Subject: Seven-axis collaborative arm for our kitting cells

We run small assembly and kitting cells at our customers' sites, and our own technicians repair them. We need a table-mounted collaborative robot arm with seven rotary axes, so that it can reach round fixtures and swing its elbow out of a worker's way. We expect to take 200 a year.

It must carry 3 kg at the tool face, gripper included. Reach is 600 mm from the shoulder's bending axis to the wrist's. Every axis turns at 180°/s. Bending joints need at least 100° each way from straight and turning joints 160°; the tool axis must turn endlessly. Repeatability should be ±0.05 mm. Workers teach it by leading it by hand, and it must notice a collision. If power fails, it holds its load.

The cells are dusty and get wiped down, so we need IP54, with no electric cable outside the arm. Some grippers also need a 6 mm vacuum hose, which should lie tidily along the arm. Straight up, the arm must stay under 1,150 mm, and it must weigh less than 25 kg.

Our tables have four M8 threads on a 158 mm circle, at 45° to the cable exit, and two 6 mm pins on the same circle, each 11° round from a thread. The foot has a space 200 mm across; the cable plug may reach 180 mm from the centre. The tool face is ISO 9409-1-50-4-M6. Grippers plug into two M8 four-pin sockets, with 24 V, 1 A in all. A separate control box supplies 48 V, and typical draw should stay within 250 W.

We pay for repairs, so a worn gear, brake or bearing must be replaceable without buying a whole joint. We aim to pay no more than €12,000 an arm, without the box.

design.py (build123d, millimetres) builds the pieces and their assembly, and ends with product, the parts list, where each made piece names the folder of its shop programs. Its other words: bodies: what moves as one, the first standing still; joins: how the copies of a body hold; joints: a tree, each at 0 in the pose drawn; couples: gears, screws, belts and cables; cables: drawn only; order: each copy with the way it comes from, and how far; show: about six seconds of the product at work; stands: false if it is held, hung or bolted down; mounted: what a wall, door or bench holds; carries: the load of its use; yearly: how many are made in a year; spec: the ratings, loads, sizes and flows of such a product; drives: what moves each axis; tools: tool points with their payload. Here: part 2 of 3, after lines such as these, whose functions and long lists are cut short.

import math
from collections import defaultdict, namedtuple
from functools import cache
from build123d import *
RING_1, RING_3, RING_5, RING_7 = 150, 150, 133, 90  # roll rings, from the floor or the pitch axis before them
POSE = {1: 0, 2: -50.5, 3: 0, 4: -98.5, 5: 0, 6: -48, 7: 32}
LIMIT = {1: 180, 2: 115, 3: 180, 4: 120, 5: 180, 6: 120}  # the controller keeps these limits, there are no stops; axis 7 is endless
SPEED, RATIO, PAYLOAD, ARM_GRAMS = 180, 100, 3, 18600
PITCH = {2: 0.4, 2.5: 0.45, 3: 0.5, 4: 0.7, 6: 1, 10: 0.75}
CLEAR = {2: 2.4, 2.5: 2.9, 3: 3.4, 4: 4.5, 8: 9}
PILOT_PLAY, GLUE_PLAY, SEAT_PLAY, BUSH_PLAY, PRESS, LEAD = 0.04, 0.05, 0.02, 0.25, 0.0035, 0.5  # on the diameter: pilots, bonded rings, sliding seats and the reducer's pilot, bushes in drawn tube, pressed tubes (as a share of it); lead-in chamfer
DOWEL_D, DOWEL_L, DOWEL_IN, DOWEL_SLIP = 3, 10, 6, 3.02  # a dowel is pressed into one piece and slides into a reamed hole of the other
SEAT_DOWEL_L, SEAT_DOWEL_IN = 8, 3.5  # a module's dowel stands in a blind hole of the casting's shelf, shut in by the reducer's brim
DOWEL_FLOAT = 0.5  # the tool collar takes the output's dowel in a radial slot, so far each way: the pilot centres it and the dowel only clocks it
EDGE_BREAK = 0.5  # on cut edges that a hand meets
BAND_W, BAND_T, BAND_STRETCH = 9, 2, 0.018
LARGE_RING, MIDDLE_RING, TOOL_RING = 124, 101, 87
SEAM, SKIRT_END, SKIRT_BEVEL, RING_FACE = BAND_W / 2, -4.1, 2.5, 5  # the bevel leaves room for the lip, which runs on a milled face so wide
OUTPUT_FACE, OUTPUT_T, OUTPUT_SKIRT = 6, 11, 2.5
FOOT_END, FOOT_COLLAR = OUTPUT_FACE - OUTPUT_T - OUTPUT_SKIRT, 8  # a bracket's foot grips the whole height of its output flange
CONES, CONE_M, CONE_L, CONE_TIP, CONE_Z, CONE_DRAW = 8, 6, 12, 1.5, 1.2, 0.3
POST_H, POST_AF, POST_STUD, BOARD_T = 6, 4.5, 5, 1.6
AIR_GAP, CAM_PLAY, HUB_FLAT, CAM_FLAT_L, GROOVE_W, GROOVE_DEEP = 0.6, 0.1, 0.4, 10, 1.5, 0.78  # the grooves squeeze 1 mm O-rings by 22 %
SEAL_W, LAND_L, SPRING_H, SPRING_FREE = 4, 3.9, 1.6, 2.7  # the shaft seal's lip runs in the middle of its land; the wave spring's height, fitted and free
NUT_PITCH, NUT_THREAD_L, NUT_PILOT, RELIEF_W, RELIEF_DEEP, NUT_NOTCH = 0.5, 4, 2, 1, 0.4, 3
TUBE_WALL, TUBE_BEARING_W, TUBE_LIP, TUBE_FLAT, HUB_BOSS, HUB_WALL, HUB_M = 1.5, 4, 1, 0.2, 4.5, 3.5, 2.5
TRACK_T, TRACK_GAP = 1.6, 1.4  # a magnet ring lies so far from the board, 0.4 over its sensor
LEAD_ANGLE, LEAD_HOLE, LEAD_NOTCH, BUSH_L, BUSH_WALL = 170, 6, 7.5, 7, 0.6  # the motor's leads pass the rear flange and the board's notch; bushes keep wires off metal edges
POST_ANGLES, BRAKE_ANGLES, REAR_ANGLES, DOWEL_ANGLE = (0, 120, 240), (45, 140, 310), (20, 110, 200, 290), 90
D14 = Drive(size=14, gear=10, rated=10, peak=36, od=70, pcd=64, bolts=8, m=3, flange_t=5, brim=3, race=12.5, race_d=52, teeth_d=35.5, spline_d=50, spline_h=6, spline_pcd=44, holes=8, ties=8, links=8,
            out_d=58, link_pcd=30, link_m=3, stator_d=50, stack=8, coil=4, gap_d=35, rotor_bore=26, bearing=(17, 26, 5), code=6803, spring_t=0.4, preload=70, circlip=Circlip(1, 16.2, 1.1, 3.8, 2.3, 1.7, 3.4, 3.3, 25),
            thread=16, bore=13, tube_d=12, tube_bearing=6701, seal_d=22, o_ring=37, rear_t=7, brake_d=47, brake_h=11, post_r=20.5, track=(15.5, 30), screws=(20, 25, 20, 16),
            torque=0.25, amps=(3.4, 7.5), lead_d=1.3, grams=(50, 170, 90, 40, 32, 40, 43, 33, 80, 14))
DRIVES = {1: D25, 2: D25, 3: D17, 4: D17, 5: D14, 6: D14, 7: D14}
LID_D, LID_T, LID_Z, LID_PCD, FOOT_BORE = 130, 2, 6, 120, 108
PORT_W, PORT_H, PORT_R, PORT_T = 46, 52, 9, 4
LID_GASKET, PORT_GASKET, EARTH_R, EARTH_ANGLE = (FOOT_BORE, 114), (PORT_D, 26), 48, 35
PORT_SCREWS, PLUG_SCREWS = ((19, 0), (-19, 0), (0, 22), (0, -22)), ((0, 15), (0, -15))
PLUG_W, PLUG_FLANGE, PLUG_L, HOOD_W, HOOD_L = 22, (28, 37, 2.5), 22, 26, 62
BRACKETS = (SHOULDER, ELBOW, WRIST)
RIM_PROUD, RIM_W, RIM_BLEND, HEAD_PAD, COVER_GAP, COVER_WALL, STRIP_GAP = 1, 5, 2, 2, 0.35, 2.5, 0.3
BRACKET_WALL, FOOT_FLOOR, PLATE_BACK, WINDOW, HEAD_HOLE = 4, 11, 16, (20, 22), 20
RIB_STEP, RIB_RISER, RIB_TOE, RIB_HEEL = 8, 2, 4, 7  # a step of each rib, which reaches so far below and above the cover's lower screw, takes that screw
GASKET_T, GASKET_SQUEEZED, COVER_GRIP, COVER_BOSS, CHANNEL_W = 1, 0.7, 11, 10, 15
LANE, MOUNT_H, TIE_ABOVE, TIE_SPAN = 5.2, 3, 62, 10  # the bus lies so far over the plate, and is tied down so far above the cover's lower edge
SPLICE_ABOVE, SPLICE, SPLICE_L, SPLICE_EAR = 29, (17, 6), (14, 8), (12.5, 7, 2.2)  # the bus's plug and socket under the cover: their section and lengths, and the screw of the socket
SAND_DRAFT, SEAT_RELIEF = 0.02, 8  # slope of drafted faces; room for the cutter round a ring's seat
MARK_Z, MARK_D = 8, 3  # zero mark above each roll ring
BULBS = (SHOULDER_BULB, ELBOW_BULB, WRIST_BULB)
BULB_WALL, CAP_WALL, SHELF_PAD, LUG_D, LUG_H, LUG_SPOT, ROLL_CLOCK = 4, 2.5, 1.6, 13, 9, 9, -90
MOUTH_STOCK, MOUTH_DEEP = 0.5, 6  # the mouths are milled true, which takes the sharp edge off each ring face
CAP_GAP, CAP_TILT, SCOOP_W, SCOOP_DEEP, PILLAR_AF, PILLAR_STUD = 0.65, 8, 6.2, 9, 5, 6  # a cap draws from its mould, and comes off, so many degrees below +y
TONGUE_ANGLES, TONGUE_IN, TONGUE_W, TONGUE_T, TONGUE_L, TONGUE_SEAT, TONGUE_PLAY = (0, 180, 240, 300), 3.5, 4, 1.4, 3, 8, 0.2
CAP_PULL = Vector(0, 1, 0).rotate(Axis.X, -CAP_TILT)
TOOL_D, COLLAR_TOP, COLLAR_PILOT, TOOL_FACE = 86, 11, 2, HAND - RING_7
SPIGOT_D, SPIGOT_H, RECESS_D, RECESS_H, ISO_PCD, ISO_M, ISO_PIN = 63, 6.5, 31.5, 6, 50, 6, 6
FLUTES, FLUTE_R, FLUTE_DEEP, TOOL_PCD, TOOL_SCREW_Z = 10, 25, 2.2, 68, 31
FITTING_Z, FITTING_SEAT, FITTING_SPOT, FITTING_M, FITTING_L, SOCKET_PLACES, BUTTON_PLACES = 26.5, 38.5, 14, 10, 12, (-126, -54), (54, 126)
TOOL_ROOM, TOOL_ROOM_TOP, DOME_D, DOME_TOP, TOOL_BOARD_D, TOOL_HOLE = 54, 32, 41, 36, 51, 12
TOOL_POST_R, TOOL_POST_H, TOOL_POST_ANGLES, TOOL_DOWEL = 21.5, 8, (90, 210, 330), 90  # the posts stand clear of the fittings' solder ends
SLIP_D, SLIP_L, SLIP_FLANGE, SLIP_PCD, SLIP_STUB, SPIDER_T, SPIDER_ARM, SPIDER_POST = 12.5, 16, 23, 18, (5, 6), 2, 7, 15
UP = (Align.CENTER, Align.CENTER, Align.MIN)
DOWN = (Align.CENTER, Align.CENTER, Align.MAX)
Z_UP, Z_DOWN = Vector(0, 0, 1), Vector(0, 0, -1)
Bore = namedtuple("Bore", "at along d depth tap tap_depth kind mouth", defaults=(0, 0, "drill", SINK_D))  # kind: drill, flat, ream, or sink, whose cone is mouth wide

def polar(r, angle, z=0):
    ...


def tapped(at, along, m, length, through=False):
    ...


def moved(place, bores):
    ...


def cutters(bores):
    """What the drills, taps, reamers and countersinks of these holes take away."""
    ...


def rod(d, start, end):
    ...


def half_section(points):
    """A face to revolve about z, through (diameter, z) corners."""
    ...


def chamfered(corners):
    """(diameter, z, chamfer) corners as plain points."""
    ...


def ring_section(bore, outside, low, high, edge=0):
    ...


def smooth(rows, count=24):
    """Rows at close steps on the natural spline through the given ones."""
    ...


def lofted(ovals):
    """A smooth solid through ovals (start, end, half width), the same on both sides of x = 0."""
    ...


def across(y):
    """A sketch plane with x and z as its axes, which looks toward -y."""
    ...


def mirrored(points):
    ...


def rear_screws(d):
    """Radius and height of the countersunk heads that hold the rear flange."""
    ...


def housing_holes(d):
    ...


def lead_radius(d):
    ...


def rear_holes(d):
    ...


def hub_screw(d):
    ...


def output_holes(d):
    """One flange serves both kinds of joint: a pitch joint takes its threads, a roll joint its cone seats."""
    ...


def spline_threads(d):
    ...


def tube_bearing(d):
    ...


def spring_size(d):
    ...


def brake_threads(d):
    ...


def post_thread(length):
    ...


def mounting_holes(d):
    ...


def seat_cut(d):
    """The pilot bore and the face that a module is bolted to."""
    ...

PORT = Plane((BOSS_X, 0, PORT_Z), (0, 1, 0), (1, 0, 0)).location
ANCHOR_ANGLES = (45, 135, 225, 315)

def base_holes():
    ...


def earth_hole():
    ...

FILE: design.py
def port_holes():
    return [Bore(Vector(x, y, PORT_T), Z_DOWN, CLEAR[3], PORT_T + 0.5, kind="sink") for x, y in PORT_SCREWS] + [tapped((x, y, PORT_T), Z_DOWN, 3, PORT_T, True) for x, y in PLUG_SCREWS]


@cache
def make_connector_plate():
    with BuildPart() as plate:
        with BuildSketch():
            RectangleRounded(PORT_W, PORT_H, PORT_R)
            Circle(PLUG_W / 2, mode=Mode.SUBTRACT)
        extrude(amount=PORT_T)
        add(cutters(port_holes()), mode=Mode.SUBTRACT)
    return plate.part


@cache
def make_connector_housing():  # rectangular bulkhead housing of size 3A, with its insert
    wide, high, thick = PLUG_FLANGE
    with BuildPart() as housing:
        with BuildSketch():
            RectangleRounded(wide, high, 7)
            with Locations(*PLUG_SCREWS):
                Circle(CLEAR[3] / 2, mode=Mode.SUBTRACT)
        extrude(amount=thick)
        with BuildSketch():
            RectangleRounded(PLUG_W + 2, PLUG_W + 1, 3)
        extrude(amount=PLUG_L - 6)
        with BuildSketch():
            RectangleRounded(PLUG_W - 2, PLUG_W - 2, 2)
        extrude(amount=PLUG_L)
        Cylinder(PLUG_W / 2 - 1, PORT_T + 5, align=DOWN)
    return housing.part


@cache
def make_connector_hood():
    start, square = PLUG_L - 6, 26
    with BuildPart() as hood:
        with BuildSketch(Plane.XY.offset(start)):
            RectangleRounded(HOOD_W - 2, HOOD_W + 1, 4)
        extrude(amount=square)
        with BuildSketch(Plane.XY.offset(start + square)):
            RectangleRounded(HOOD_W - 2, HOOD_W + 1, 4)
        with BuildSketch(Plane.XY.offset(start + HOOD_L - 3)):
            RectangleRounded(HOOD_W - 2, HOOD_W - 1, HOOD_W / 2 - 1.5)
        loft()
        revolve(half_section([(0, start + HOOD_L - 3), (HOOD_W - 3, start + HOOD_L - 3), (HOOD_W - 6, start + HOOD_L), (14, start + HOOD_L), (14, start + HOOD_L - 2), (0, start + HOOD_L - 2)]), Axis.Z)
        with BuildSketch(Plane.XY.offset(start)):
            RectangleRounded(PLUG_W - 1.8, PLUG_W - 1.8, 2)
        extrude(amount=6.2, mode=Mode.SUBTRACT)
    return hood.part


@cache
def make_connector_lever():
    inside, sheet = HOOD_W / 2 - 1, 1.2
    cheek = [(-9, 7), (-9, 13), (-1, 17), (1, 22), (-1, 26), (-11, 26), (-11, 32), (HOOD_W / 2 + 2, 32), (HOOD_W / 2 + 2, 25), (8, 24), (8, 18), (3, 10), (-4, 5)]
    with BuildPart() as lever:
        with BuildSketch(Plane.YZ.offset(inside)) as side:
            Polygon(*cheek[::-1], align=None)
            fillet([v for v in side.vertices() if v.X < HOOD_W / 2], 2)
        extrude(amount=sheet)
        mirror(about=Plane.YZ)
        with Locations((0, HOOD_W / 2 + 0.8, 25)):
            Box(2 * inside, sheet, 7, align=(Align.CENTER, Align.MIN, Align.MIN))
        with Locations(Location((0, HOOD_W / 2 + 1.4, 31), (-45, 0, 0))):  # thumb tab
            Box(13, sheet, 11, align=UP)
    return lever.part


# ================================================================ brackets
def half_width(b):
    return b.ring / 2 + RIM_PROUD


def floor_y(b):
    return -(b.ring_y + PLATE_BACK)


def head(b):
    """The frame of the pitch ring, with z toward the bracket."""
    return Pos(0, -b.ring_y, b.length) * Rot(90, 0, 0)


@cache
def flare(b, wall=0):
    """The ovals that rise from the round foot and form the bracket's back."""
    rows = smooth([(SEAM, *[b.ring / 2] * 3), *b.rows], 28)
    out = []
    for k, (z, *sizes) in enumerate(rows):
        low, high = rows[max(k - 1, 0)], rows[min(k + 1, len(rows) - 1)]
        back, front, wide = (s - wall * math.hypot(1, (q - p) / (high[0] - low[0])) for s, p, q in zip(sizes, low[1:], high[1:]))
        out.append((Vector(0, front, z), Vector(0, -back, z), wide))
    return lofted(out)


@cache
def side_band(b, wall=0):
    """The band that runs round the head, down both sides and round the leaning nose."""
    wide, (nose, lean) = half_width(b) - wall, b.nose
    with BuildPart() as band:
        with BuildSketch():
            with Locations((0, nose + 12 * lean - 100)):
                SlotCenterToCenter(200, 2 * wide, rotation=90)
        extrude(amount=(b.length - 20) * math.hypot(1, lean), dir=(0, -lean, 1))
        with BuildSketch(across(-b.ring_y)):
            with Locations((0, b.length)):
                Circle(wide)
                Rectangle(4 * wide, 2 * wide, align=(Align.CENTER, Align.MAX), mode=Mode.SUBTRACT)
                Rectangle(2 * wide, 20, align=(Align.CENTER, Align.MAX))
        extrude(amount=80)
    return band.part


@cache
def rim(b, wall=0):
    """The band less the scoop that the bracket leaves for its bulb."""
    (level, slope, radius), top, inner = b.scoop, b.length + b.ring, -(b.ring_y + SEAM + HEAD_PAD) - wall
    rise, level = math.tan(math.radians(slope)), level - wall / math.cos(math.radians(slope))
    with BuildPart() as body:
        add(side_band(b, wall))
        with BuildSketch(Plane.YZ) as side:
            Polygon((100, level - 100 * rise), (100, top), (inner, top), (inner, level - inner * rise), align=None)
            fillet([v for v in side.vertices() if v.X < 0 and v.Y < top - 1], radius + wall)
        for way in (1, -1):  # draft both ways from the parting
            extrude(side.sketch, 100, dir=(way, -SAND_DRAFT, -SAND_DRAFT), mode=Mode.SUBTRACT)
    return body.part


@cache
def bracket_skin(b):
    """Its edge round the scoop is blended."""
    skin = (flare(b) & rim(b)).solids()[0]
    edges = [edge for face in skin.faces() if SAND_DRAFT / 2 < abs(face.normal_at().X) < 2 * SAND_DRAFT for edge in face.edges()]
    return skin.fillet(RIM_BLEND, [edge for edge in edges if abs(edge.center().X) > 1])


def cover_outline(b, inset=0):
    wide, (low, corner) = half_width(b) - RIM_W - inset, b.cover
    with BuildSketch() as outline:
        with BuildLine():
            Polyline((-wide, b.length), (-wide, low + inset), (wide, low + inset), (wide, b.length))
            ThreePointArc((wide, b.length), (0, b.length + wide), (-wide, b.length))
        make_face()
        fillet([v for v in outline.vertices() if v.Y < b.length - 1], corner - inset)
    return outline.sketch.faces()[0]


def prism(face, y, depth=60):
    return Solid.extrude(across(y) * face, (0, -depth, 0))


@cache
def bracket_room(b):
    """The cored hollow of the foot, which opens under the cover by a window."""
    low = b.cover[0] + 6
    with BuildPart() as room:
        add(flare(b, BRACKET_WALL) & rim(b, BRACKET_WALL))
        with Locations((0, floor_y(b) + 8, FOOT_FLOOR)):
            Box(200, 200, b.scoop[0] + 6, align=(Align.CENTER, Align.MIN, Align.MIN), mode=Mode.INTERSECT)
        with BuildPart():
            with BuildSketch(across(-40)):
                with Locations((0, low + WINDOW[1] / 2)):
                    RectangleRounded(*WINDOW, 5)
            extrude(amount=-40 - floor_y(b) + 4)
            add(rim(b, BRACKET_WALL), mode=Mode.INTERSECT)
        Cylinder(b.foot.link_pcd / 2 - 5, 2 * FOOT_FLOOR + 4)
    return room.part


def ribs(b, stock=0):
    """Two ribs under the cover carry the plate's bending from the foot to the head. With stock: as cast."""
    (x, z), (wide, high, end), floor = b.cover_screws[1], b.rib, floor_y(b)
    start, step = z - RIB_TOE, RIB_STEP + stock
    crest = [(-2, start - 10), (step, start + stock), (step, z + RIB_HEEL), *[(RIB_STEP + RIB_RISER, z + RIB_HEEL)] * (stock < RIB_RISER), (high, z + RIB_HEEL + 12), (high, end - 30), (2, end + 10), (-2, end + 10)]
    with BuildPart() as pair:
        with BuildSketch(across(floor + 1)), Locations(*mirrored([(x, (start + end) / 2)])):
            SlotCenterToCenter(end - start, wide + 2 * stock, rotation=90)
        extrude(amount=high + 2)
        with BuildSketch(Plane.YZ):
            Polygon(*[(floor - rise, z) for rise, z in crest[::-1]], align=None)
        extrude(amount=b.ring, both=True, mode=Mode.INTERSECT)
    return pair.part


def output_seat(d, start):
    """The recess that takes a module's output flange, from the middle of the ring."""
    return Solid.revolve(half_section([(0, start - 1), (d.out_d + 2 + 2 * LEAD, start - 1), (d.out_d, start + LEAD), (d.out_d, OUTPUT_FACE), (0, OUTPUT_FACE)]), 360, Axis.Z)


def skirt_corners(ring):
    """The seat of a rubber ring, from its bevelled end to its shoulder."""
    seat = ring - 2 * BAND_T
    return [(seat - 2 * SKIRT_BEVEL, SKIRT_END), (seat, SKIRT_END + SKIRT_BEVEL), (seat, SEAM)]


def dowel_hole(at):
    return Bore(at, Z_UP, DOWEL_SLIP, DOWEL_L - DOWEL_IN + 1, kind="ream")


def output_dowel(d):
    return dowel_hole(polar(d.link_pcd / 2, 0, OUTPUT_FACE))


def link_holes(d, thick):
    return [Bore(polar(d.link_pcd / 2, a, OUTPUT_FACE), Z_UP, CLEAR[d.link_m], thick + 0.3) for a in d.link_angles]


def cover_seats(b):
    """Where the cover's screws enter the bracket: the upper two on the plate, the lower two on the ribs."""
    return mirrored([(x, floor_y(b) - rise, z) for (x, z), rise in zip(b.cover_screws, (0, RIB_STEP))])


def bracket_holes(b):
    d, seat, low = b.foot, b.ring / 2 - BAND_T, b.cover[0]
    fixings = ((0, floor_y(b), low + TIE_ABOVE + TIE_SPAN / 2), (SPLICE_EAR[0], floor_y(b), low + SPLICE_ABOVE + SPLICE_EAR[1]))
    return ([tapped(polar(seat, a, CONE_Z), polar(-1, a), CONE_M, seat - d.out_d / 2 + 0.3, True) for a in d.cone_angles]
            + [output_dowel(d), Bore(Vector(0, -b.ring / 2 - 1, MARK_Z), Vector(0, 1, 0), MARK_D, 3)] + moved(head(b), [*link_holes(b.head, PLATE_BACK - OUTPUT_FACE), output_dowel(b.head)])
            + [tapped(at, (0, 1, 0), 3, 6) for at in (*cover_seats(b), *fixings)])


@cache
def make_bracket(b):
    skirt, collar = b.ring - 2 * BAND_T, b.foot.out_d + 2 * FOOT_COLLAR
    with BuildPart() as bracket:
        add(bracket_skin(b))
        revolve(half_section([(0, FOOT_END), (collar, FOOT_END), (collar, SKIRT_END), *skirt_corners(b.ring)[:2], (skirt, SEAM + 1), (0, SEAM + 1)]), Axis.Z)
        add(head(b) * Solid.revolve(half_section([(0, SKIRT_END), *skirt_corners(b.ring), (b.ring, SEAM), (b.ring, SEAM + HEAD_PAD + 2), (0, SEAM + HEAD_PAD + 2)]), 360, Axis.Z))
        add(head(b) * Solid.revolve(ring_section(b.ring + 0.5, skirt + 2 * SEAT_RELIEF + 0.6, SKIRT_END, SEAM), 360, Axis.Z), mode=Mode.SUBTRACT)
        add(bracket_room(b), mode=Mode.SUBTRACT)
        add(prism(cover_outline(b), floor_y(b)).cut(ribs(b)), mode=Mode.SUBTRACT)
        add([output_seat(b.foot, FOOT_END), head(b) * output_seat(b.head, SKIRT_END), head(b) * rod(HEAD_HOLE, (0, 0, 0), (0, 0, PLATE_BACK + 1))], mode=Mode.SUBTRACT)
        add(cutters(bracket_holes(b)), mode=Mode.SUBTRACT)
    return bracket.part


def hose_way(b, grow=0):
    """The channel under the strip, and the pocket that ramps out of it at each end."""
    (start, end, wide, _, deep), (low, high, mouth) = b.strip, b.pockets
    back = [(-row[1], row[0]) for row in smooth([(SEAM, *[b.ring / 2] * 3), *b.rows], 200)]
    skin = [min(back, key=lambda p: abs(p[1] - z))[0] + 2.5 for z in (low, high)]
    with BuildPart() as way:
        with BuildSketch(across(-deep + 10)):
            neck, w = (CHANNEL_W if not grow else wide) / 2 + grow, wide / 2 - 1.5 + grow
            side = [(mouth / 2 + grow, low - grow), (w, start), *([(neck, start), (neck, end)] if not grow else [(neck, start + 3), (neck, end - 3)]), (w, end), (mouth / 2 + grow, high + grow - 3), (mouth / 4, high + grow)]
            Polygon(*side, *[(-x, z) for x, z in side[::-1]], align=None)
        extrude(amount=50)
        with BuildSketch(Plane.YZ):
            Polygon((-140, low - 5), (skin[0] + grow, low - 5), (skin[0] + grow, low), (grow - deep, start), (grow - deep, end), (skin[1] + grow, high), (skin[1] + grow, high + 5), (-140, high + 5), align=None)
        extrude(amount=50, both=True, mode=Mode.INTERSECT)
    return way.part


def strip_outline(b, inset=0):
    start, end, wide = b.strip[:3]
    return Pos(0, (start + end) / 2) * Face.make_rect(wide - 2 * inset, end - start + (0 if inset else 1))


@cache
def make_cover(b):
    under, seat = floor_y(b) - GASKET_SQUEEZED, -b.strip[3]
    with BuildPart() as hollow:
        add(flare(b, COVER_WALL) & prism(cover_outline(b, COVER_GAP + COVER_WALL), under + 1))
        add(hose_way(b, COVER_WALL - 0.5), mode=Mode.SUBTRACT)
        add([rod(COVER_BOSS, (x, y - GASKET_SQUEEZED, z), (x, -140, z)) for x, y, z in cover_seats(b)], mode=Mode.SUBTRACT)
    with BuildPart() as cover:
        add(flare(b) & prism(cover_outline(b, COVER_GAP), under))
        add(hollow.part, mode=Mode.SUBTRACT)
        add(hose_way(b), mode=Mode.SUBTRACT)
        add(prism(strip_outline(b), seat), mode=Mode.SUBTRACT)
        for x, y, z in cover_seats(b):
            add(rod(6.5, (x, y, z), (x, y - 2, z)))  # stops on the bracket beside the gasket
            add([rod(CLEAR[3], (x, -70, z), (x, -140, z)), rod(6.2, (x, floor_y(b) - COVER_GRIP, z), (x, -140, z))], mode=Mode.SUBTRACT)
        add([rod(4, (x, seat + 5, z), (x, -140, z)) for x, z in mirrored(b.strip_screws)], mode=Mode.SUBTRACT)
    return cover.part


@cache
def make_strip(b):
    seat = -b.strip[3]
    with BuildPart() as strip:
        add(flare(b) & prism(strip_outline(b, STRIP_GAP), seat))
        for x, z in mirrored(b.strip_screws):
            add([rod(CLEAR[3], (x, seat + 1, z), (x, -140, z)), rod(6, (x, seat - 2, z), (x, -140, z))], mode=Mode.SUBTRACT)
    return strip.part


@cache
def make_cover_gasket(b):
    with BuildPart() as gasket:
        with BuildSketch():
            add(cover_outline(b, COVER_GAP))
            add(cover_outline(b, COVER_GAP + COVER_WALL + 0.5), mode=Mode.SUBTRACT)
        extrude(amount=GASKET_T)
    return gasket.part


# ================================================================ bulbs
def pitch_seat(u):
    return Rot(90, 0, 0) * Pos(0, 0, u.ring_y + u.pitch.seat) * Rot(0, 0, u.clock)


def roll_seat(u):
    return Pos(0, 0, u.ring_z + u.roll.seat) * Rot(0, 0, ROLL_CLOCK)


@cache
def bulb_body(u, wall=0):
    """The skin, or with a wall the room inside it, which runs out past both rings."""
    y, z, big, small = SEAM - u.ring_y, u.ring_z - SEAM, u.pitch_ring / 2, u.roll_ring / 2
    rows = smooth([(y, big, y, -big, big), *u.rows, (-small, z, small, z, small)])
    out = []
    for k, row in enumerate(rows):
        step = [q - p for p, q in zip(rows[max(k - 1, 0)], rows[min(k + 1, len(rows) - 1)])]
        inner, outer = Vector(0, *row[:2]), Vector(0, *row[2:4])
        side = wall * math.hypot(1, 2 * step[4] / math.hypot(step[0] + step[2], step[1] + step[3]))
        if wall and k in (0, len(rows) - 1):
            side, past = wall * (RING_FACE + MOUTH_STOCK) / BULB_WALL, Vector(0, -1, 0) if k == 0 else Z_UP
            inward = (outer - inner).normalized() * side
            inner, outer = inner + inward + past, outer - inward + past
        elif wall:
            inner, outer = inner + (outer - inner).normalized() * wall * 1.1, outer + Vector(0, -step[3], step[2]).normalized() * wall
        out.append((inner, outer, row[4] - side))
    return lofted(out)


def waist(u, wall=0):
    """What the hollow curve under a short neck's ring takes off the bulb."""
    (top, middle, low), far = [Vector(r - wall, 0, z - wall * (k == 2)) for k, (r, z) in enumerate(u.waist)], Vector(u.roll_ring, 0, 0)
    corners = (low, far + Z_UP * low.Z, far + Z_UP * u.ring_z, Vector(top.X, 0, u.ring_z), top)
    return Solid.revolve(Face(Wire([Edge.make_three_point_arc(top, middle, low), *Wire.make_polygon(corners, close=False).edges()])), 360, Axis.Z)


@cache
def bulb_skin(u, wall=0):
    return bulb_body(u, wall).cut(waist(u, wall)).solids()[0] if u.waist else bulb_body(u, wall)


@cache
def cap_side(u, gap=0):
    """All that lies on the cap's side of the seam."""
    low, y, z, corner = u.seam
    with BuildPart() as side:
        with BuildSketch(Plane.YZ) as outline:
            Polygon((y + gap, z - gap), (y + gap + (low - y) * (z + 140) / (z + 90), -140), (160, -140), (160, z - gap), align=None)
            fillet([v for v in outline.vertices() if v.X < y + 5 and v.Y > z - 5], corner - gap)
        extrude(amount=100, both=True)
    return side.part


def cap_screws(u):
    """The spot face of each screw's lug in the housing, the way it goes in, and the pillar between lug and cap."""
    ways = [(Vector(side * x, y, z), Vector(side * way[0], *way[1:]).normalized(), pillar) for (x, y, z), way, pillar in u.screws for side in (1, -1)]
    return [(mouth + way * (SCOOP_DEEP + CAP_WALL + pillar), way, pillar) for mouth, way, pillar in ways]


@cache
def tongue_frames(u):
    """On the seam, at each tongue's bearing edge, with x outward and z along the pull."""
    low, y, z, _ = u.seam
    lean, out = (y - low) / (z + 90), []
    for a in TONGUE_ANGLES:
        side, up, _ = polar(1, a)
        ray = Axis((0, low + 90 * lean, 0), (side, lean * up, up))
        at, normal = max(bulb_body(u).find_intersection_points(ray), key=lambda hit: hit[0].dot(ray.direction))
        outward = (normal - CAP_PULL * normal.dot(CAP_PULL)).normalized()
        out.append(Plane(at - outward * TONGUE_IN, outward, CAP_PULL).location)
    return out


@cache
def bulb_room(u):
    with BuildPart() as room:
        add(bulb_skin(u, BULB_WALL))
        with BuildPart(mode=Mode.SUBTRACT):  # shelf for the pitch module
            add(pitch_seat(u) * Solid.revolve(ring_section(u.pitch.housing_d - 4, 200, -u.pitch.shelf, SHELF_PAD), 360, Axis.Z))
            if u.ring_y + u.pitch.seat < u.roll_ring / 2:  # it stands free under the neck
                gap = u.roll.board_d + 4
                add(Solid.make_box(gap, 200, 100, Plane((-gap / 2, -100, u.pitch.od / 2 - 0.5))) + Solid.make_box(200, 200, 100, Plane((-100, -100, u.pitch.od / 2 + 14))), mode=Mode.SUBTRACT)
        add(Pos(roll_seat(u).position) * Solid.revolve(ring_section(u.roll.housing_d - 4, 2 * u.roll_ring + 20 if u.ring_z > 100 else 150, -u.roll.shelf, SHELF_PAD), 360, Axis.Z), mode=Mode.SUBTRACT)
        for at, way, _ in cap_screws(u):
            outward = Vector(at.X, at.Y, 0) if way.Z > 0.7 else Vector(at.X, 0, at.Z)
            with BuildSketch(Plane(at - way * SHELF_PAD, (outward - way * outward.dot(way)).normalized(), way)):
                SlotCenterPoint((15, 0), (0, 0), LUG_D)
            extrude(amount=LUG_H + SHELF_PAD, mode=Mode.SUBTRACT)
    return room.part


def bulb_holes(u):
    return moved(pitch_seat(u), mounting_holes(u.pitch)) + moved(roll_seat(u), mounting_holes(u.roll)) + [tapped(at, way, 3, 7) for at, way, _ in cap_screws(u)]


def cap_seats(u):
    """The milled faces that place the cap: a spot face for each pillar, and a seat for each tongue."""
    seat = Bore(Vector(-TONGUE_SEAT / 2, 0, 1), Z_DOWN, TONGUE_SEAT, TONGUE_L + 2, kind="flat")
    return [Bore(at - way * SHELF_PAD, way, LUG_SPOT, SHELF_PAD, kind="flat") for at, way, _ in cap_screws(u)] + [moved(frame, [seat])[0] for frame in tongue_frames(u)]


def mouth_bore(ring):
    return ring - 2 * (RING_FACE - MOUTH_STOCK)


@cache
def make_bulb_housing(u):
    with BuildPart() as housing:
        add(bulb_skin(u))
        add(cap_side(u), mode=Mode.SUBTRACT)
        add(bulb_room(u), mode=Mode.SUBTRACT)
        add([pitch_seat(u) * seat_cut(u.pitch), roll_seat(u) * seat_cut(u.roll)], mode=Mode.SUBTRACT)
        add([rod(mouth_bore(u.pitch_ring), (0, -u.ring_y, 0), (0, SEAM + MOUTH_DEEP - u.ring_y, 0)), rod(mouth_bore(u.roll_ring), (0, 0, u.ring_z), (0, 0, u.ring_z - SEAM - MOUTH_DEEP))], mode=Mode.SUBTRACT)
        add(cutters(cap_seats(u)), mode=Mode.SUBTRACT)
        add(cutters(bulb_holes(u)), mode=Mode.SUBTRACT)
    return housing.part


@cache
def tongues(u):
    """Each is the end of a rib that draws with the cap's core, and has a lead-in."""
    def section(outer, z):
        draft = (z + TONGUE_L) * 0.01
        inner, half = -TONGUE_PLAY - TONGUE_W - draft, TONGUE_T / 2 + draft
        return Wire.make_polygon([(inner, -half, z), (outer, -half, z), (outer, half, z), (inner, half, z)])

    root = CAP_GAP + 1
    tongue = Solid.make_loft([section(-TONGUE_PLAY - 0.8, -TONGUE_L), section(-TONGUE_PLAY - 0.03, 1 - TONGUE_L), section(-TONGUE_PLAY, root)], ruled=True)
    rib = Solid.make_loft([section(2 * TONGUE_IN, z) for z in (root, 60)], ruled=True)
    return [(frame * tongue.fuse(rib)) & bulb_body(u, 1) for frame in tongue_frames(u)]


def scoops(u, wall=0):
    """The recess for each screw: open along the screw, and along the pull of the mould. With a wall, the bump behind it."""
    out = []
    for at, way, pillar in cap_screws(u):
        lean = (way - CAP_PULL / CAP_PULL.dot(way)) * 40
        floor = Plane(at - way * (pillar + CAP_WALL - wall), lean.normalized(), -way)
        ends = []
        for rise, long, wide in ((0, 0.2, SCOOP_W + 1.6 * wall), (40, lean.length + 1, SCOOP_W + 1.6 * wall + 1.6)):
            with BuildSketch(mode=Mode.PRIVATE) as end:
                SlotCenterToCenter(long, wide)
            ends.append(floor * Pos(long / 2, 0, rise) * end.sketch_local.wire())
        out.append(Solid.make_loft(ends, ruled=True))
    return out


def cap_holes(u):
    return [Bore(at - way * (pillar + CAP_WALL), way, CLEAR[3], CAP_WALL + 0.3) for at, way, pillar in cap_screws(u)]


@cache
def make_bulb_cap(u):
    with BuildPart() as cap:
        add(bulb_body(u) & cap_side(u, CAP_GAP))
        add(bulb_body(u, CAP_WALL).cut(*scoops(u, CAP_WALL)), mode=Mode.SUBTRACT)
        add(tongues(u))
        add(scoops(u) + cutters(cap_holes(u)), mode=Mode.SUBTRACT)
    return cap.part


@cache
def make_cap_seal(u):
    with BuildPart() as seal:
        add(bulb_body(u, 0.5) & cap_side(u))
        add([cap_side(u, GASKET_T), bulb_body(u, CAP_WALL)], mode=Mode.SUBTRACT)
    return seal.part


@cache
def make_pillar(length):
    with BuildPart() as pillar:
        with BuildSketch():
            RegularPolygon(PILLAR_AF / 2, 6, major_radius=False)
        extrude(amount=length)
        Cylinder(3 / 2, PILLAR_STUD, align=DOWN)
        with Locations((0, 0, length)):
            Hole(3 / 2, 8)
    return pillar.part


# ================================================================ tool end
TOOL_SCREW_ANGLES = [k * 360 / FLUTES for k in range(FLUTES)]
FLUTE_ANGLES = [a + 180 / FLUTES for a in TOOL_SCREW_ANGLES]
COLLAR_DECK = COLLAR_TOP + COLLAR_PILOT


def collar_profile():
    pilot = TOOL_ROOM - PILOT_PLAY
    return chamfered([(TOOL_HOLE, COLLAR_DECK, LEAD), (pilot, COLLAR_DECK, LEAD), (pilot, COLLAR_TOP), (TOOL_D, COLLAR_TOP, 0.3), (TOOL_D, SEAM), *skirt_corners(TOOL_RING)[::-1], (D14.out_d, SKIRT_END, LEAD),
                      (D14.out_d, OUTPUT_FACE), (TOOL_HOLE, OUTPUT_FACE, LEAD)])


def collar_holes():
    return (link_holes(D14, COLLAR_DECK - OUTPUT_FACE) + [tapped(polar(TOOL_PCD / 2, a, COLLAR_TOP), Z_DOWN, 3, 6) for a in TOOL_SCREW_ANGLES]
            + [Bore(polar(TOOL_PCD / 2, TOOL_DOWEL, COLLAR_TOP), Z_DOWN, DOWEL_D, DOWEL_IN + 0.8, kind="ream")]
            + [tapped(polar(TOOL_POST_R, a, COLLAR_DECK), Z_DOWN, 2.5, COLLAR_DECK - OUTPUT_FACE, True) for a in TOOL_POST_ANGLES])


@cache
def make_tool_collar():
    slot = output_dowel(D14)
    with BuildPart() as collar:
        revolve(half_section(collar_profile()), Axis.Z)
        add(cutters(collar_holes()), mode=Mode.SUBTRACT)
        with BuildSketch(Plane(slot.at)):
            SlotCenterToCenter(2 * DOWEL_FLOAT, slot.d)
        extrude(amount=slot.depth, mode=Mode.SUBTRACT)
    return collar.part


def tool_profile():
    spigot = SPIGOT_D - 0.02
    return chamfered([(0, TOOL_FACE - RECESS_H), (RECESS_D, TOOL_FACE - RECESS_H), (RECESS_D, TOOL_FACE, LEAD), (spigot, TOOL_FACE, LEAD), (spigot, TOOL_FACE - SPIGOT_H), (TOOL_D, TOOL_FACE - SPIGOT_H, 1.5),
                      (TOOL_D, COLLAR_TOP, 0.3), (TOOL_ROOM, COLLAR_TOP, LEAD), (TOOL_ROOM, TOOL_ROOM_TOP), (DOME_D, TOOL_ROOM_TOP, LEAD), (DOME_D, DOME_TOP), (0, DOME_TOP)])


def tool_holes():
    places = SOCKET_PLACES + BUTTON_PLACES
    return ([Bore(polar(TOOL_PCD / 2, a, TOOL_FACE), Z_DOWN, 6.5, TOOL_FACE - TOOL_SCREW_Z, kind="flat") for a in TOOL_SCREW_ANGLES]
            + [Bore(polar(TOOL_PCD / 2, a, TOOL_SCREW_Z), Z_DOWN, CLEAR[3], TOOL_SCREW_Z - COLLAR_TOP + 0.3) for a in TOOL_SCREW_ANGLES] + [dowel_hole(polar(TOOL_PCD / 2, TOOL_DOWEL, COLLAR_TOP))]
            + [tapped(polar(ISO_PCD / 2, a, TOOL_FACE), Z_DOWN, ISO_M, 8) for a in (45, 135, 225, 315)] + [Bore(polar(ISO_PCD / 2, 90, TOOL_FACE), Z_DOWN, ISO_PIN, 7, kind="ream")]
            + [Bore(polar(TOOL_D / 2, a, FITTING_Z), polar(-1, a), FITTING_SPOT, TOOL_D / 2 - FITTING_SEAT, kind="flat") for a in places]
            + [tapped(polar(FITTING_SEAT, a, FITTING_Z), polar(-1, a), FITTING_M, FITTING_SEAT - TOOL_ROOM / 2 + 0.5, True) for a in places])


@cache
def make_tool_flange():
    with BuildPart() as flange:
        revolve(half_section(tool_profile()), Axis.Z)
        with PolarLocations(TOOL_D / 2 - FLUTE_DEEP + FLUTE_R, FLUTES, FLUTE_ANGLES[0]):
            Cylinder(FLUTE_R, TOOL_FACE, align=UP, mode=Mode.SUBTRACT)
            with Locations((0, 0, TOOL_FACE - SPIGOT_H)):
                Cone(FLUTE_R, FLUTE_R + EDGE_BREAK, EDGE_BREAK, align=DOWN, mode=Mode.SUBTRACT)
        add(cutters(tool_holes()), mode=Mode.SUBTRACT)
    return flange.part

FITTING_BACK = [(0, -FITTING_L - 3), (4, -FITTING_L - 3), (4, -FITTING_L), (FITTING_M, -FITTING_L), (FITTING_M, 0)]  # solder ends and thread


@cache
def make_tool_socket():  # M8 A-coded panel socket to IEC 61076-2-104
    with BuildPart() as socket:
        revolve(half_section([*FITTING_BACK, (13, 0), (13, 1.5), (10, 2), (10, 3), (7, 3), (7, -4), (5.4, -4), (5.4, 2), (0, 2)]), Axis.Z)
        with Locations((0, 0, 2)), PolarLocations(1.75, 4, 45):
            Hole(0.5, 4)
    return socket.part


@cache
def make_tool_button():
    with BuildPart() as button:
        revolve(half_section([*FITTING_BACK, (12, 0), (12, 1.5), (10, 2.5), (7.6, 2.5), (7.6, 2), (7, 2), (7, 3), (6, 3.5), (0, 3.5)]), Axis.Z)
    return button.part


@cache
def make_tool_board():
    with BuildPart() as board:
        with BuildSketch():
            Circle(TOOL_BOARD_D / 2)
            Circle(TOOL_HOLE / 2 - 2, mode=Mode.SUBTRACT)
            with PolarLocations(TOOL_POST_R, len(TOOL_POST_ANGLES), TOOL_POST_ANGLES[0]):
                Circle(2.7 / 2, mode=Mode.SUBTRACT)
        extrude(amount=BOARD_T)
    return board.part


def spider_holes():
    return [tapped(polar(SLIP_PCD / 2, a, SPIDER_T), Z_DOWN, 2, SPIDER_T, True) for a in POST_ANGLES]


def spider_outline():
    with BuildSketch() as outline:
        Circle(SLIP_FLANGE / 2 + 0.5)
        with PolarLocations(D14.post_r / 2, len(POST_ANGLES)):
            SlotCenterToCenter(D14.post_r, SPIDER_ARM)
        Circle(SLIP_D / 2, mode=Mode.SUBTRACT)
        with PolarLocations(D14.post_r, len(POST_ANGLES)):
            Circle(CLEAR[2.5] / 2, mode=Mode.SUBTRACT)
    return outline.sketch.faces()[0]


@cache
def make_slip_ring_plate():
    with BuildPart() as plate:
        extrude(spider_outline(), SPIDER_T)
        add(cutters(spider_holes()), mode=Mode.SUBTRACT)
    return plate.part


@cache
def make_slip_ring_stator():
    with BuildPart() as stator:
        revolve(half_section([(SLIP_STUB[0] + 0.2, 0), (SLIP_FLANGE, 0), (SLIP_FLANGE, 2), (SLIP_D, 2), (SLIP_D, SLIP_L), (0, SLIP_L), (0, SLIP_L - 3), (SLIP_STUB[0] + 0.2, SLIP_L - 3)]), Axis.Z)
        with PolarLocations(SLIP_PCD / 2, len(POST_ANGLES)):
            Hole(CLEAR[2] / 2)
    return stator.part


@cache
def make_slip_ring_rotor():
    with BuildPart() as rotor:
        add(rod(SLIP_STUB[0], (0, 0, -SLIP_STUB[1]), (0, 0, SLIP_L - 3.2)))
    return rotor.part


@cache
def make_slip_ring_coupling():  # a length of hose turns the rotor without side load
    with BuildPart() as hose:
        revolve(ring_section(SLIP_STUB[0] - 0.5, D14.tube_bore + 0.5, -SPIDER_POST - 1, -1), Axis.Z)
    return hose.part


LINK, RING = {0: Location()}, {}  # each link's frame; each ring's frame on the link that holds its drive, with z toward the output
RING[1] = Pos(0, 0, RING_1)
for n, b, u in zip((1, 3, 5), BRACKETS, BULBS):
    LINK[n] = RING[n] * Rot(0, 0, POSE[n] + (180 if n > 1 else 0))
    LINK[n + 1] = LINK[n] * Pos(0, u.ring_y - b.ring_y, b.length) * Rot(0, POSE[n + 1], 0)
    RING[n + 1] = LINK[n + 1] * pitch_seat(u) * Pos(0, 0, -u.pitch.seat)
    RING[n + 2] = LINK[n + 1] * Pos(0, 0, u.ring_z)
LINK[7] = RING[7] * Rot(0, 0, POSE[7])
SEAT = {n: RING[n] * Pos(0, 0, d.seat) * Rot(0, 0, ROLL_CLOCK if n in (3, 5, 7) else 0) for n, d in DRIVES.items()}
OUTPUT = {n: RING[n] * Rot(0, 0, POSE[n] + (180 if n in (3, 5) else 0)) if n % 2 else LINK[n - 1] * head(BRACKETS[n // 2 - 1]) for n in DRIVES}  # each ring's frame on the link that is fixed to its drive's output
BODY = ["base", "shoulder bracket", "shoulder bulb", "elbow bracket", "elbow bulb", "wrist bracket", "wrist bulb", "tool"]
AXIS = {n: f"axis {n}" for n in DRIVES}
PLACES, PIECES, BODIES, JOINS, ORDER, COUPLES, MOTORS = defaultdict(list), {}, defaultdict(list), [], [], [], []
FLIP = Rot(180, 0, 0)
EARTH_LUG = Pos(earth_hole().at) * Rot(0, 0, EARTH_ANGLE + 90) * FLIP
WHITE, SHELL, CASTING = "#f2f3f5 paint", "PA12", "aluminium A356"


def point(place, *local):
    return [round(v, 3) for v in (place * Pos(*local)).position]


def way(place, *local):
    return [round(v, 5) for v in (place * Pos(*local)).position - place.position]


def threads(bores):
    return [{"male": False, "d": b.tap, "pitch": PITCH[b.tap], "from": list(b.at), "to": list(b.at + b.along * b.tap_depth)} for b in bores if b.tap]


def made(name, material, finish, holes=(), turned=()):
    """turned: the threads that the lathe cuts."""
    cut = [*threads(holes), *turned]
    PIECES[name] = {"folder": name.lower().replace(" ", "_"), "material": material, "finish": finish, **({"threads": cut} if cut else {})}
    return name


def axial_thread(male, d, pitch, start, end):
    return {"male": male, "d": d, "pitch": pitch, "from": [0, 0, round(start, 2)], "to": [0, 0, round(end, 2)]}


def bought(name, sold_as, **more):
    PIECES[name] = {"bought": sold_as, **more}
    return name


def fit(name, place, body):
    """Books one copy of a piece on a body, and gives its name."""
    PLACES[name].append(place)
    BODIES[body].append(f"{name}-{len(PLACES[name])}")
    return BODIES[body][-1]


def screws(standard, m, length, seats, body):
    """Screws whose heads bear on these frames, with z out of the hole. Those that go into tapped metal get medium thread locker; those of the bulb caps have a dry nylon patch instead, which spares the PC-ABS."""
    name = bought({"ISO4762": "Cap screw", "ISO7380": "Button screw", "ISO10642": "Countersunk screw"}[standard] + f" M{m}x{length}", f"{standard} M{m}x{length}", finish="blackened steel")
    return [fit(name, seat, body) for seat in seats]


def circle(place, r, angles, z, turn=Location()):
    return [place * Rot(0, 0, a) * Pos(r, 0, z) * turn for a in angles]


def put(copies, place, side=1, travel=40):
    """A step of the order: these copies come along the frame's z."""
    return {"put": copies if isinstance(copies, list) else [copies], "from": way(place, 0, 0, side), "travel": travel}


def one_by_one(copies, seats, travel=25):
    return [put(copy, seat, 1, travel) for copy, seat in zip(copies, seats)]


def standoffs(name, m, length, stud, thread, seats, body):
    bought(name, f"hexagon standoff M{m} x {length}, male and female", material="free-cutting steel 11SMnPb30", finish="zinc steel", grams=round(length * m * m / 45, 1),
           threads=[axial_thread(True, m, PITCH[m], 0, -stud), axial_thread(False, m, PITCH[m], length, length - thread)])
    return [fit(name, seat, body) for seat in seats]


def posts(length, seats, body):
    return standoffs(f"Post {length}", 2.5, length, POST_STUD, post_thread(length), seats, body)


def dowel(place, body, name="Dowel", length=DOWEL_L, deep=DOWEL_IN):
    """A dowel that is pressed into the face at this frame."""
    return fit(bought(name, f"ISO2338 {DOWEL_D}x{length}"), place * Pos(0, 0, -deep), body)


def bearing(code, sold_as, place, outer_body, inner_body, grams=(0, 0)):
    """The outer and the inner ring of a ball bearing."""
    return [fit(bought(f"Bearing {code} {ring} ring", sold_as, **({"material": "bearing steel 100Cr6", "finish": "bright steel", "grams": mass} if mass else {})), place, body)
            for ring, body, mass in zip(("outer", "inner"), (outer_body, inner_body), grams)]


def module(n, casting):
    """Builds joint module n on the bench, where it gets its leads and is run in; gives the steps that set it into its casting."""
    d, at, out = DRIVES[n], SEAT[n], OUTPUT[n] * Pos(0, 0, DRIVES[n].seat)
    fixed, turning, fast = (BODY[n - 1], BODY[n], f"rotor {n}") if n % 2 else (BODY[n], BODY[n - 1], f"rotor {n}")
    grams, s, clip = iter(d.grams), d.size, d.circlip
    reducer = f"strain wave reducer, high-torque hat type unit {s} with crossed roller bearing, {RATIO} to 1, {d.gear} N m, bore {d.journal} with flat"
    motor = f"frameless torque motor {d.stator_d} x {d.stack} with thermistor, bore {d.rotor_bore}, {d.torque} N m, {d.amps[0]} A, 48 V, 3200 rpm"
    brake = f"thin spring-applied brake {d.torque + 0.1:.2g} N m, 48 V, 8 W to open and 2 W to hold, bore {d.journal} with flat, {d.brake_d} x {d.brake_h}"
    housing = fit(made(f"Motor housing {s}", "aluminium 6061-T6", "black anodised aluminium", housing_holes(d)), at, fixed)
    rear = fit(made(f"Rear flange {s}", "aluminium 6061-T6", "aluminium", rear_holes(d)), at, fixed)
    shaft = fit(made(f"Input shaft {s}", "alloy steel 42CrMo4", "steel", turned=[axial_thread(True, d.thread, NUT_PITCH, d.tail, d.tail + NUT_THREAD_L - RELIEF_W)]), at, fast)
    nut = fit(made(f"Shaft nut {s}", "aluminium 7075-T6", "aluminium", turned=[axial_thread(False, d.thread, NUT_PITCH, d.nut_face - NUT_PILOT, d.nut_floor)]), at, fast)
    flange = fit(made(f"Output flange {s}", "aluminium 7075-T6", "aluminium", output_holes(d)), out, turning)
    tube = fit(made(f"Cable tube {s}", "aluminium 6061-T6", "aluminium"), out, turning)
    hub = fit(made(f"Encoder hub {s}", "aluminium 6061-T6", "aluminium", [hub_screw(d)]), out, turning)
    board = fit(made(f"Drive board {s}", "FR4", "green"), at * Pos(0, 0, d.board_z) * FLIP, fixed)
    pad = fit(made(f"Gap pad {s}", "silicone", "grey rubber"), at * Pos(0, 0, d.board_z), fixed)
    gear = [fit(bought(f"{name} {s}", reducer, material="alloy steel", finish=finish, grams=next(grams), **more), place, body) for name, finish, place, body, more in (
        ("Flexspline", "bright steel", at, fixed, {}), ("Roller outer ring", "grey steel", at, fixed, {}), ("Roller inner ring", "bright steel", out, turning, {"threads": threads(spline_threads(d))}),
        ("Circular spline", "grey steel", out, turning, {}), ("Wave generator", "bright steel", at, fast, {}))]
    stack, windings, rotor = [fit(bought(f"{name} {s}", motor, material=material, finish=finish, grams=next(grams)), at, body) for name, material, finish, body in (
        ("Stator stack", "laminated silicon steel", "steel", fixed), ("Stator windings", "copper, potted", "copper", fixed), ("Rotor", "steel ring with neodymium magnets", "nickel", fast))]
    magnet = fit(bought(f"Brake body {s}", brake, material="steel", finish="zinc steel", grams=next(grams), threads=threads(brake_threads(d))), at, fixed)
    disc = fit(bought(f"Brake disc {s}", brake, material="steel", finish="blackened steel", grams=next(grams)), at, fast)
    front_bearing, rear_bearing = [bearing(d.code, f"BEARING {d.code}", at * Pos(0, 0, z), fixed, fast) for z in (d.front, d.rear_bearing)]
    steady = bearing(d.tube_bearing, "thin ball bearing {}ZZ, {} x {} x {}".format(d.tube_bearing, *tube_bearing(d)), at * Pos(0, 0, d.tube_bearing_z), fast, turning, (round(d.tube_d / 6, 1), round(d.tube_d / 11, 1)))
    spring = fit(bought(f"Wave spring {s}", "wave spring washer for bearing {}, {:g} x {:g} x {}, {} high when free, {} N".format(d.code, *spring_size(d)[::-1], d.spring_t, SPRING_FREE, d.preload),
                        material="spring steel", finish="bright steel", grams=round(d.bearing_d * d.spring_t / 20, 1), flexible=True), at * Pos(0, 0, d.rear_bearing - SPRING_H), fixed)
    circlip = fit(bought(f"Circlip {d.journal}", f"shaft circlip DIN 471 {d.journal} x {clip.t}, groove {clip.groove} x {clip.slot}", material="spring steel", finish="blackened spring steel",
                         grams=round(d.journal ** 2 / 330, 1)), at * Pos(0, 0, d.cam_floor) * Rot(0, 0, 90), fast)
    track = bought(f"Magnet ring {d.track[1]:g}", "axial nonius encoder ring {1:g} x {0:g}, 32 and 31 pole pairs".format(*d.track), material="steel", finish="blackened steel", grams=round(d.track[1] ** 2 / 220, 1))
    fast_ring, slow_ring = fit(track, at * Pos(0, 0, d.tube_bearing_z) * FLIP, fast), fit(track, out * Pos(0, 0, d.output_track - TRACK_T), turning)
    grub = out * Pos(d.tube_d / 2 - TUBE_FLAT + 4, 0, hub_screw(d).at.Z) * Rot(0, 90, 0)
    seal = fit(bought(f"Shaft seal {s}", f"radial shaft seal {d.nose_d} x {d.seal_d} x {SEAL_W}", material="rubber NBR", finish="black rubber", grams=2), out * Pos(0, 0, d.spline_top + GROOVE_DEEP), turning)
    o_ring, brim_ring = [fit(bought(f"O-ring {bore}x1", f"ORING {bore}x1", material="rubber NBR"), place, body) for bore, place, body in (
        (d.o_ring, out * Pos(0, 0, d.spline_top + GROOVE_DEEP / 2), turning), (d.brim_ring, at * Pos(0, 0, d.flange_t - GROOVE_DEEP / 2), fixed))]
    link_dowel, seat_dowel = dowel(out * Pos(d.link_pcd / 2, 0, d.face), turning), dowel(at * Pos(polar(d.pcd / 2, DOWEL_ANGLE)), fixed, "Seat dowel", SEAT_DOWEL_L, SEAT_DOWEL_IN)
    bush, *rear_bush = [fit(bought(f"Cable bush {s}", f"flanged nylon bush for a {d.tube_bore:g} mm hole", material="PA6", finish="black plastic", grams=0.3), out * place, turning)
                        for place in (Pos(0, 0, d.face), Pos(0, 0, d.tube_end) * FLIP)[:2 if n in LIMIT else 1]]
    sleeve = fit(bought("Lead sleeve", f"silicone sleeve for a {LEAD_HOLE} mm hole", material="silicone", finish="black rubber", grams=0.1), at * Pos(polar(lead_radius(d), LEAD_ANGLE, d.back)), fixed)
    # with set screw, screws, nut and circlip undone, the brake, the bearings, the seals and the reducer all come off; the front bearing locates the shaft and keeps the gear's grease from the motor
    JOINS.extend([*pair, "glue"] for pair in ((stack, housing), (rotor, shaft), (fast_ring, nut), (slow_ring, hub), *((liner, tube) for liner in (bush, *rear_bush))))
    JOINS.extend([*pair, "press"] for pair in ((seal, flange), (link_dowel, flange), (seat_dowel, casting), (tube, flange), (front_bearing[1], shaft), (rear_bearing[1], shaft),
                                               (steady[0], nut), (sleeve, rear)))
    JOINS.append([circlip, shaft, "snap"])
    radial = circle(at, rear_screws(d)[0], REAR_ANGLES, rear_screws(d)[1], Rot(0, 90, 0))
    board_seats = circle(at, d.post_r, POST_ANGLES, d.board_z - BOARD_T, FLIP)
    ORDER.append({"group": f"input {n}", "steps": [{"put": [shaft]}, put(rotor, at, -1), put(front_bearing, at, 1, 60), put(rear_bearing, at, -1)]})
    ORDER.append({"group": f"output {n}", "steps": [{"put": [flange]}, put(seal, at, -1, 15), put(tube, at, -1, 20), put(o_ring, at, -1, 120), put([link_dowel, bush], at, 1, 15)]})
    ORDER.append({"group": f"nut {n}", "steps": [{"put": [nut]}, put(steady, at, -1, 15), put(fast_ring, at, -1, 15)]})
    ORDER.append({"group": f"hub {n}", "steps": [{"put": [hub]}, put(slow_ring, at, 1, 15)]})
    steps = [{"put": [housing]}, put([stack, windings], at, -1, 60), put(f"@input {n}", at, -1, 110), put(spring, at, -1), put(rear, at, -1), put(sleeve, at, -1), *one_by_one(screws("ISO10642", 3, 8, radial, fixed), radial),
             put([magnet, disc], at, -1), put(screws("ISO4762", 2.5, d.screws[3], circle(at, d.post_r, BRAKE_ANGLES, d.brake_end, FLIP), fixed), at, -1), put(f"@nut {n}", at, -1),
             put(brim_ring, at, 1, 50), put(gear, at, 1, 50), put(circlip, at, 1, 15), put(screws("ISO4762", d.m, d.screws[0], circle(at, d.pcd / 2, d.tie_angles, d.race_top), fixed), at), put(f"@output {n}", at, 1, 130),
             put(screws("ISO4762", d.m, d.screws[2], circle(out, d.spline_pcd / 2, d.spline_angles, d.face - d.m - 0.5), turning), at),
             put(posts(POST_H, circle(at, d.post_r, POST_ANGLES, d.brake_end, FLIP), fixed), at, -1), put(pad, at, -1), put(board, at, -1)]
    encoder = [put(f"@hub {n}", at, -1), put(fit(bought(f"Set screw M{HUB_M}x4", f"ISO4026 M{HUB_M}x4", finish="blackened steel"), grub, turning), grub, 1, 8)]
    if n == 7:  # the slip ring stands on a second row of posts
        deck = at * Pos(0, 0, d.board_z - BOARD_T - SPIDER_POST) * FLIP
        slip = "capsule slip ring 12.5 mm, 4 wires, 2 A"
        steps += [*encoder, put(posts(SPIDER_POST, board_seats, fixed), at, -1), put(fit(made("Slip ring plate", "aluminium 5052-H32", "aluminium", spider_holes()), deck, fixed), deck)]
        board_seats = circle(deck, d.post_r, POST_ANGLES, SPIDER_T)
        unit = [fit(bought(f"Slip ring {part}", slip, material="PBT-GF30", finish="black plastic", grams=grams), deck * Pos(0, 0, SPIDER_T), body) for part, body, grams in (("stator", fixed, 5), ("rotor", turning, 1))]
        hose = fit(bought("Slip ring coupling", f"silicone hose {SLIP_STUB[0] - 0.5} x {d.tube_bore + 0.5:g}", material="silicone", finish="white rubber", grams=1), deck * Pos(0, 0, SPIDER_T), turning)
        JOINS.extend([[hose, tube, "press"], [unit[1], hose, "press"]])
        steps += [put(screws("ISO4762", 2.5, 6, board_seats, fixed), deck), put(hose, deck), put(unit, deck), put(screws("ISO4762", 2, 4, circle(deck, SLIP_PCD / 2, POST_ANGLES, SPIDER_T + 2), fixed), deck)]
    else:
        steps += [put(screws("ISO4762", 2.5, 5, board_seats, fixed), at, -1), *encoder, put(rear_bush, at, -1)]
    ORDER.append({"group": f"module {n}", "steps": steps})
    COUPLES.append({"follows": fast, "drive": AXIS[n], "ratio": (RATIO + 1) * (1 if n % 2 else -1), "between": [gear[4], gear[3] if n % 2 else gear[0]], "unit": True})
    MOTORS.append({"joint": AXIS[n], "by": [stack, rotor], "rated": d.rated, "peak": d.peak, "speed": SPEED, "brake": True})
    return [put(seat_dowel, at, 1, 50), put(f"@module {n}", at, 1, 120), put(screws("ISO4762", d.m, d.screws[1], circle(at, d.pcd / 2, d.mount_angles, d.race_top), fixed), at, 1, 50)]


def band(n, ring, carrier):
    copy = fit(made({LARGE_RING: "Large ring", MIDDLE_RING: "Middle ring", TOOL_RING: "Tool ring"}[ring], "rubber EPDM", "#1745b8 plastic"), OUTPUT[n], BODY[n if n % 2 else n - 1])
    JOINS.append([copy, carrier, "press"])
    return {"put": [copy], "in_place": "opened"}


def base():
    casting = fit(made("Base", CASTING, WHITE, [*base_holes(), earth_hole()]), Location(), "base")
    face, lid = PORT * Pos(0, 0, PORT_T), Pos(0, 0, LID_Z) * FLIP
    housing, hood, lever = [fit(bought(f"Connector {part}", sold_as, material=material, finish=finish, grams=grams), face, "base") for part, sold_as, material, finish, grams in (
        ("housing", "bulkhead socket size 3A, 3 poles 40 A, 4 signal poles and earth", "zinc", "#6d7075 paint", 45), ("hood", "cable plug size 3A, 3 poles 40 A, 4 signal poles and earth", "PC", "#1c1c1e plastic", 40),
        ("lever", "locking clip for size 3A connectors", "stainless steel 304", "#8a8d92 paint", 8))]
    JOINS.extend([[lever, housing, "clamp"], [lever, hood, "clamp"]])
    port_gasket, lid_gasket = [fit(made(name, "foam", "grey rubber"), place * Pos(0, 0, -GASKET_SQUEEZED), "base") for name, place in (("Connector gasket", PORT), ("Lid gasket", lid))]
    terminal = fit(bought("Ring terminal", "bare crimp ring for an M4 screw and a 1.5 mm2 wire, barrel offset", material="copper, tinned", finish="tin", grams=0.6), EARTH_LUG, "base")
    return [{"put": [casting]}, put(terminal, EARTH_LUG, 1, 20), put(screws("ISO4762", 4, 6, [EARTH_LUG * Pos(0, 0, 0.75)], "base"), EARTH_LUG, 1, 110), *module(1, casting),
            put(port_gasket, PORT), put(fit(made("Connector plate", "aluminium 5052-H32", "#6d7075 paint", port_holes()), PORT, "base"), PORT),
            put(screws("ISO10642", 3, 10, [face * Pos(x, y) for x, y in PORT_SCREWS], "base"), PORT), put(housing, PORT),
            put(screws("ISO7380", 3, 6, [face * Pos(x, y, PLUG_FLANGE[2]) for x, y in PLUG_SCREWS], "base"), PORT), put(hood, PORT), put(lever, PORT * Rot(-90, 0, 0)),
            put(lid_gasket, lid), put(fit(made("Base lid", "aluminium 5052-H32", "aluminium"), lid, "base"), lid), put(screws("ISO7380", 3, 6, circle(lid, LID_PCD / 2, ANCHOR_ANGLES, LID_T), "base"), lid)]


def limb(n, b, u):
    """Bracket n on its roll joint, and the bulb that it carries with modules n + 1 and n + 2."""
    at, bulb, back = LINK[n], LINK[n + 1], OUTPUT[n + 1]
    bracket = fit(made(f"{b.name} bracket", CASTING, WHITE, bracket_holes(b)), at, BODY[n])
    housing = fit(made(f"{u.name} bulb housing", CASTING, WHITE, bulb_holes(u)), bulb, BODY[n + 1])
    cap = fit(made(f"{u.name} bulb cap", "PC-ABS", WHITE), bulb, BODY[n + 1])
    seal = fit(bought(f"{u.name} cap seal", "self-adhesive foam sealing strip 2 x 1", material="foam", finish="grey rubber", grams=0.3), bulb, BODY[n + 1])
    JOINS.append([seal, housing, "glue"])
    lugs = [(bulb * Plane(lug, z_dir=-into).location, length) for lug, into, length in cap_screws(u)]
    heads = [lug * Pos(0, 0, length + CAP_WALL) for lug, length in lugs]
    pillars = [put(standoffs(f"Pillar {length}", 3, length, PILLAR_STUD, 8, [lug], BODY[n + 1]), lug, 1, 15) for lug, length in lugs]
    steps = [{"put": [housing]}, *module(n + 1, housing), *module(n + 2, housing), *pillars,
             *({"put": [copy], "from": way(bulb, *CAP_PULL), "travel": 120} for copy in (seal, cap)), *one_by_one(screws("ISO4762", 3, 8, heads, BODY[n + 1]), heads, 40)]
    ORDER.append({"group": BODY[n + 1], "steps": steps})
    cover = fit(made(f"{b.name} cover", SHELL, WHITE), at, BODY[n])

    def on_back(places, y):
        return [at * Pos(x, y, z) * Rot(90, 0, 0) for x, z in mirrored(places)]

    inserts = [fit(bought("Insert", "INSERT M3x4"), seat, BODY[n]) for seat in on_back(b.strip_screws, -b.strip[3])]
    JOINS.extend([insert, cover, "press"] for insert in inserts)  # knurled and melted in
    ORDER.append({"group": f"{b.name} cover", "steps": [{"put": [cover]}, put(inserts, back)]})
    radial = circle(at, b.foot.out_d / 2 - CONE_M / 2 + CONE_DRAW + CONE_TIP / 2 + CONE_L, b.foot.cone_angles, CONE_Z, Rot(0, 90, 0))
    cone = bought(f"Cone screw M{CONE_M}x{CONE_L}", f"cone point set screw ISO 4027 M{CONE_M} x {CONE_L}", material="steel", finish="blackened steel", grams=1.8,
                  threads=[axial_thread(True, CONE_M, PITCH[CONE_M], 0, (CONE_M - CONE_TIP) / 2 - CONE_L)])
    gasket = fit(made(f"{b.name} cover gasket", "foam", "grey rubber"), at * across(floor_y(b) + (GASKET_T - GASKET_SQUEEZED) / 2).location, BODY[n])
    splice, anchor = (at * across(floor_y(b)).location * Pos(0, b.cover[0] + above) for above in (SPLICE_ABOVE, TIE_ABOVE))
    socket, plug = [fit(bought(f"Bus {part}", f"keyed in-line {part}, 2 poles 30 A and 4 signal poles", material="PA6", finish="black plastic", grams=grams), splice, BODY[n]) for part, grams in (("socket", 2.5), ("plug", 2))]
    mount = fit(bought("Tie mount", "screw mount 19 x 8 for a cable tie 2.5", material="PA6", finish="white plastic", grams=0.5), anchor, BODY[n])
    tie = fit(bought("Cable tie", "nylon tie 2.5 wide, closed round a bundle", material="PA6", finish="black plastic", grams=0.2), anchor * Pos(0, -TIE_SPAN / 2), BODY[n])
    JOINS.extend([[plug, socket, "press"], [tie, mount, "tie"]])
    wiring = [put(socket, back), put(screws("ISO4762", 3, 6, [splice * Pos(SPLICE_EAR)], BODY[n]), back), put(plug, at, 1, 10),
              put(mount, back), put(screws("ISO10642", 3, 8, [anchor * Pos(0, TIE_SPAN / 2, MOUNT_H)], BODY[n]), back), {"put": [tie], "in_place": "tied"}]
    cover_screws = [copy for place, length in zip(b.cover_screws, (16, 16 - RIB_STEP)) for copy in screws("ISO4762", 3, length, on_back([place], floor_y(b) - COVER_GRIP), BODY[n])]
    return [put(bracket, at), *one_by_one([fit(cone, seat, BODY[n]) for seat in radial], radial, 35), band(n, b.ring, bracket), put(f"@{BODY[n + 1]}", back, -1, 60),
            put(screws("ISO4762", b.head.link_m, 16, circle(back, b.head.link_pcd / 2, b.head.link_angles, PLATE_BACK), BODY[n]), back), band(n + 1, b.ring, bracket), *wiring, put(gasket, back), put(f"@{b.name} cover", back),
            put(cover_screws, back), put(fit(made(f"{b.name} strip", SHELL, WHITE), at, BODY[n]), back), put(screws("ISO7380", 3, 6, on_back(b.strip_screws, -b.strip[3] - 2), BODY[n]), back)]


def tool():
    at, deck = LINK[7], COLLAR_DECK + TOOL_POST_H
    collar = fit(made("Tool collar", "aluminium 6061-T6", "clear anodised aluminium", collar_holes()), at, "tool")
    flange = fit(made("Tool flange", "aluminium 7075-T6", "nickel", tool_holes()), at, "tool")
    pin = dowel(at * Pos(polar(TOOL_PCD / 2, TOOL_DOWEL, COLLAR_TOP)), "tool")
    JOINS.append([pin, collar, "press"])
    male = [axial_thread(True, FITTING_M, PITCH[FITTING_M], 0, -FITTING_L)]
    fittings = []
    for name, sold_as, angles in (("Tool socket", "circular connector M8 A, 4 pins, panel, front mount, sealed, 30 V, 3 A", SOCKET_PLACES), ("Tool button", "sealed push button 10 mm, 24 V", BUTTON_PLACES)):
        seats = circle(at, FITTING_SEAT, angles, FITTING_Z, Rot(0, 90, 0))
        fittings += one_by_one([fit(bought(name, sold_as, material="brass", finish="blackened steel", grams=5.7, threads=male), seat, "tool") for seat in seats], seats)
    ORDER.append({"group": "tool flange", "steps": [{"put": [flange]}, *fittings]})
    return [put(collar, at), put(pin, at), put(screws("ISO4762", 3, 12, circle(at, D14.link_pcd / 2, D14.link_angles, COLLAR_DECK), "tool"), at), band(7, TOOL_RING, collar),
            put(posts(TOOL_POST_H, circle(at, TOOL_POST_R, TOOL_POST_ANGLES, COLLAR_DECK), "tool"), at), put(fit(made("Tool board", "FR4", "green"), at * Pos(0, 0, deck), "tool"), at),
            put(screws("ISO4762", 2.5, 6, circle(at, TOOL_POST_R, TOOL_POST_ANGLES, deck + BOARD_T), "tool"), at), put("@tool flange", at),
            put(screws("ISO4762", 3, 25, circle(at, TOOL_PCD / 2, TOOL_SCREW_ANGLES, TOOL_SCREW_Z), "tool"), at)]


MAIN_STEPS = base() + [step for n, b, u in zip((1, 3, 5), BRACKETS, BULBS) for step in limb(n, b, u)] + tool()


def joints():
    for n in DRIVES:
        axis = way(RING[n], 0, 0, 1)
        turned = POSE[n] * (1 if n % 2 else -1)
        yield {"name": AXIS[n], "type": "hinge", "on": BODY[n - 1], "moves": BODY[n], "at": point(RING[n]), "axis": axis, **({"range": [-LIMIT[n] - turned, LIMIT[n] - turned]} if n in LIMIT else {})}
        yield {"name": f"rotor {n}", "type": "hinge", "on": BODY[n - n % 2], "moves": f"rotor {n}", "at": point(RING[n]), "axis": axis}


# ================================================================ cables
BUS = {"power": ((2.1, "red plastic"), (2.1, "black plastic")),  # the motor rail and 0 V, 1.5 mm2
       "signal": ((2.2, "grey plastic"), (2.2, "orange plastic"))}  # the screened CAN pair, and a pair for the logic and enable rails
PAIR, PHASES = ((0.9, "red plastic"), (0.9, "black plastic")), ("yellow plastic", "green plastic", "blue plastic")
TOOL_WIRES = tuple((0.7, f"{colour} plastic") for colour in ("brown", "white", "black", "blue"))
SLIP_WIRES, EARTH_WIRE = tuple((0.8, f"{colour} plastic") for colour in ("red", "white", "blue", "black")), ((2.2, "green plastic"),)
BUS_APART, TUBE_SPREAD = 1.1, 1.4  # the two pairs lie so far each side of their common line, and so many times that in a tube
OVER_TUBE, OVER_CAPS = 18, 14  # so high over a board the bus turns into its tube at most, and thin leads pass the capacitors
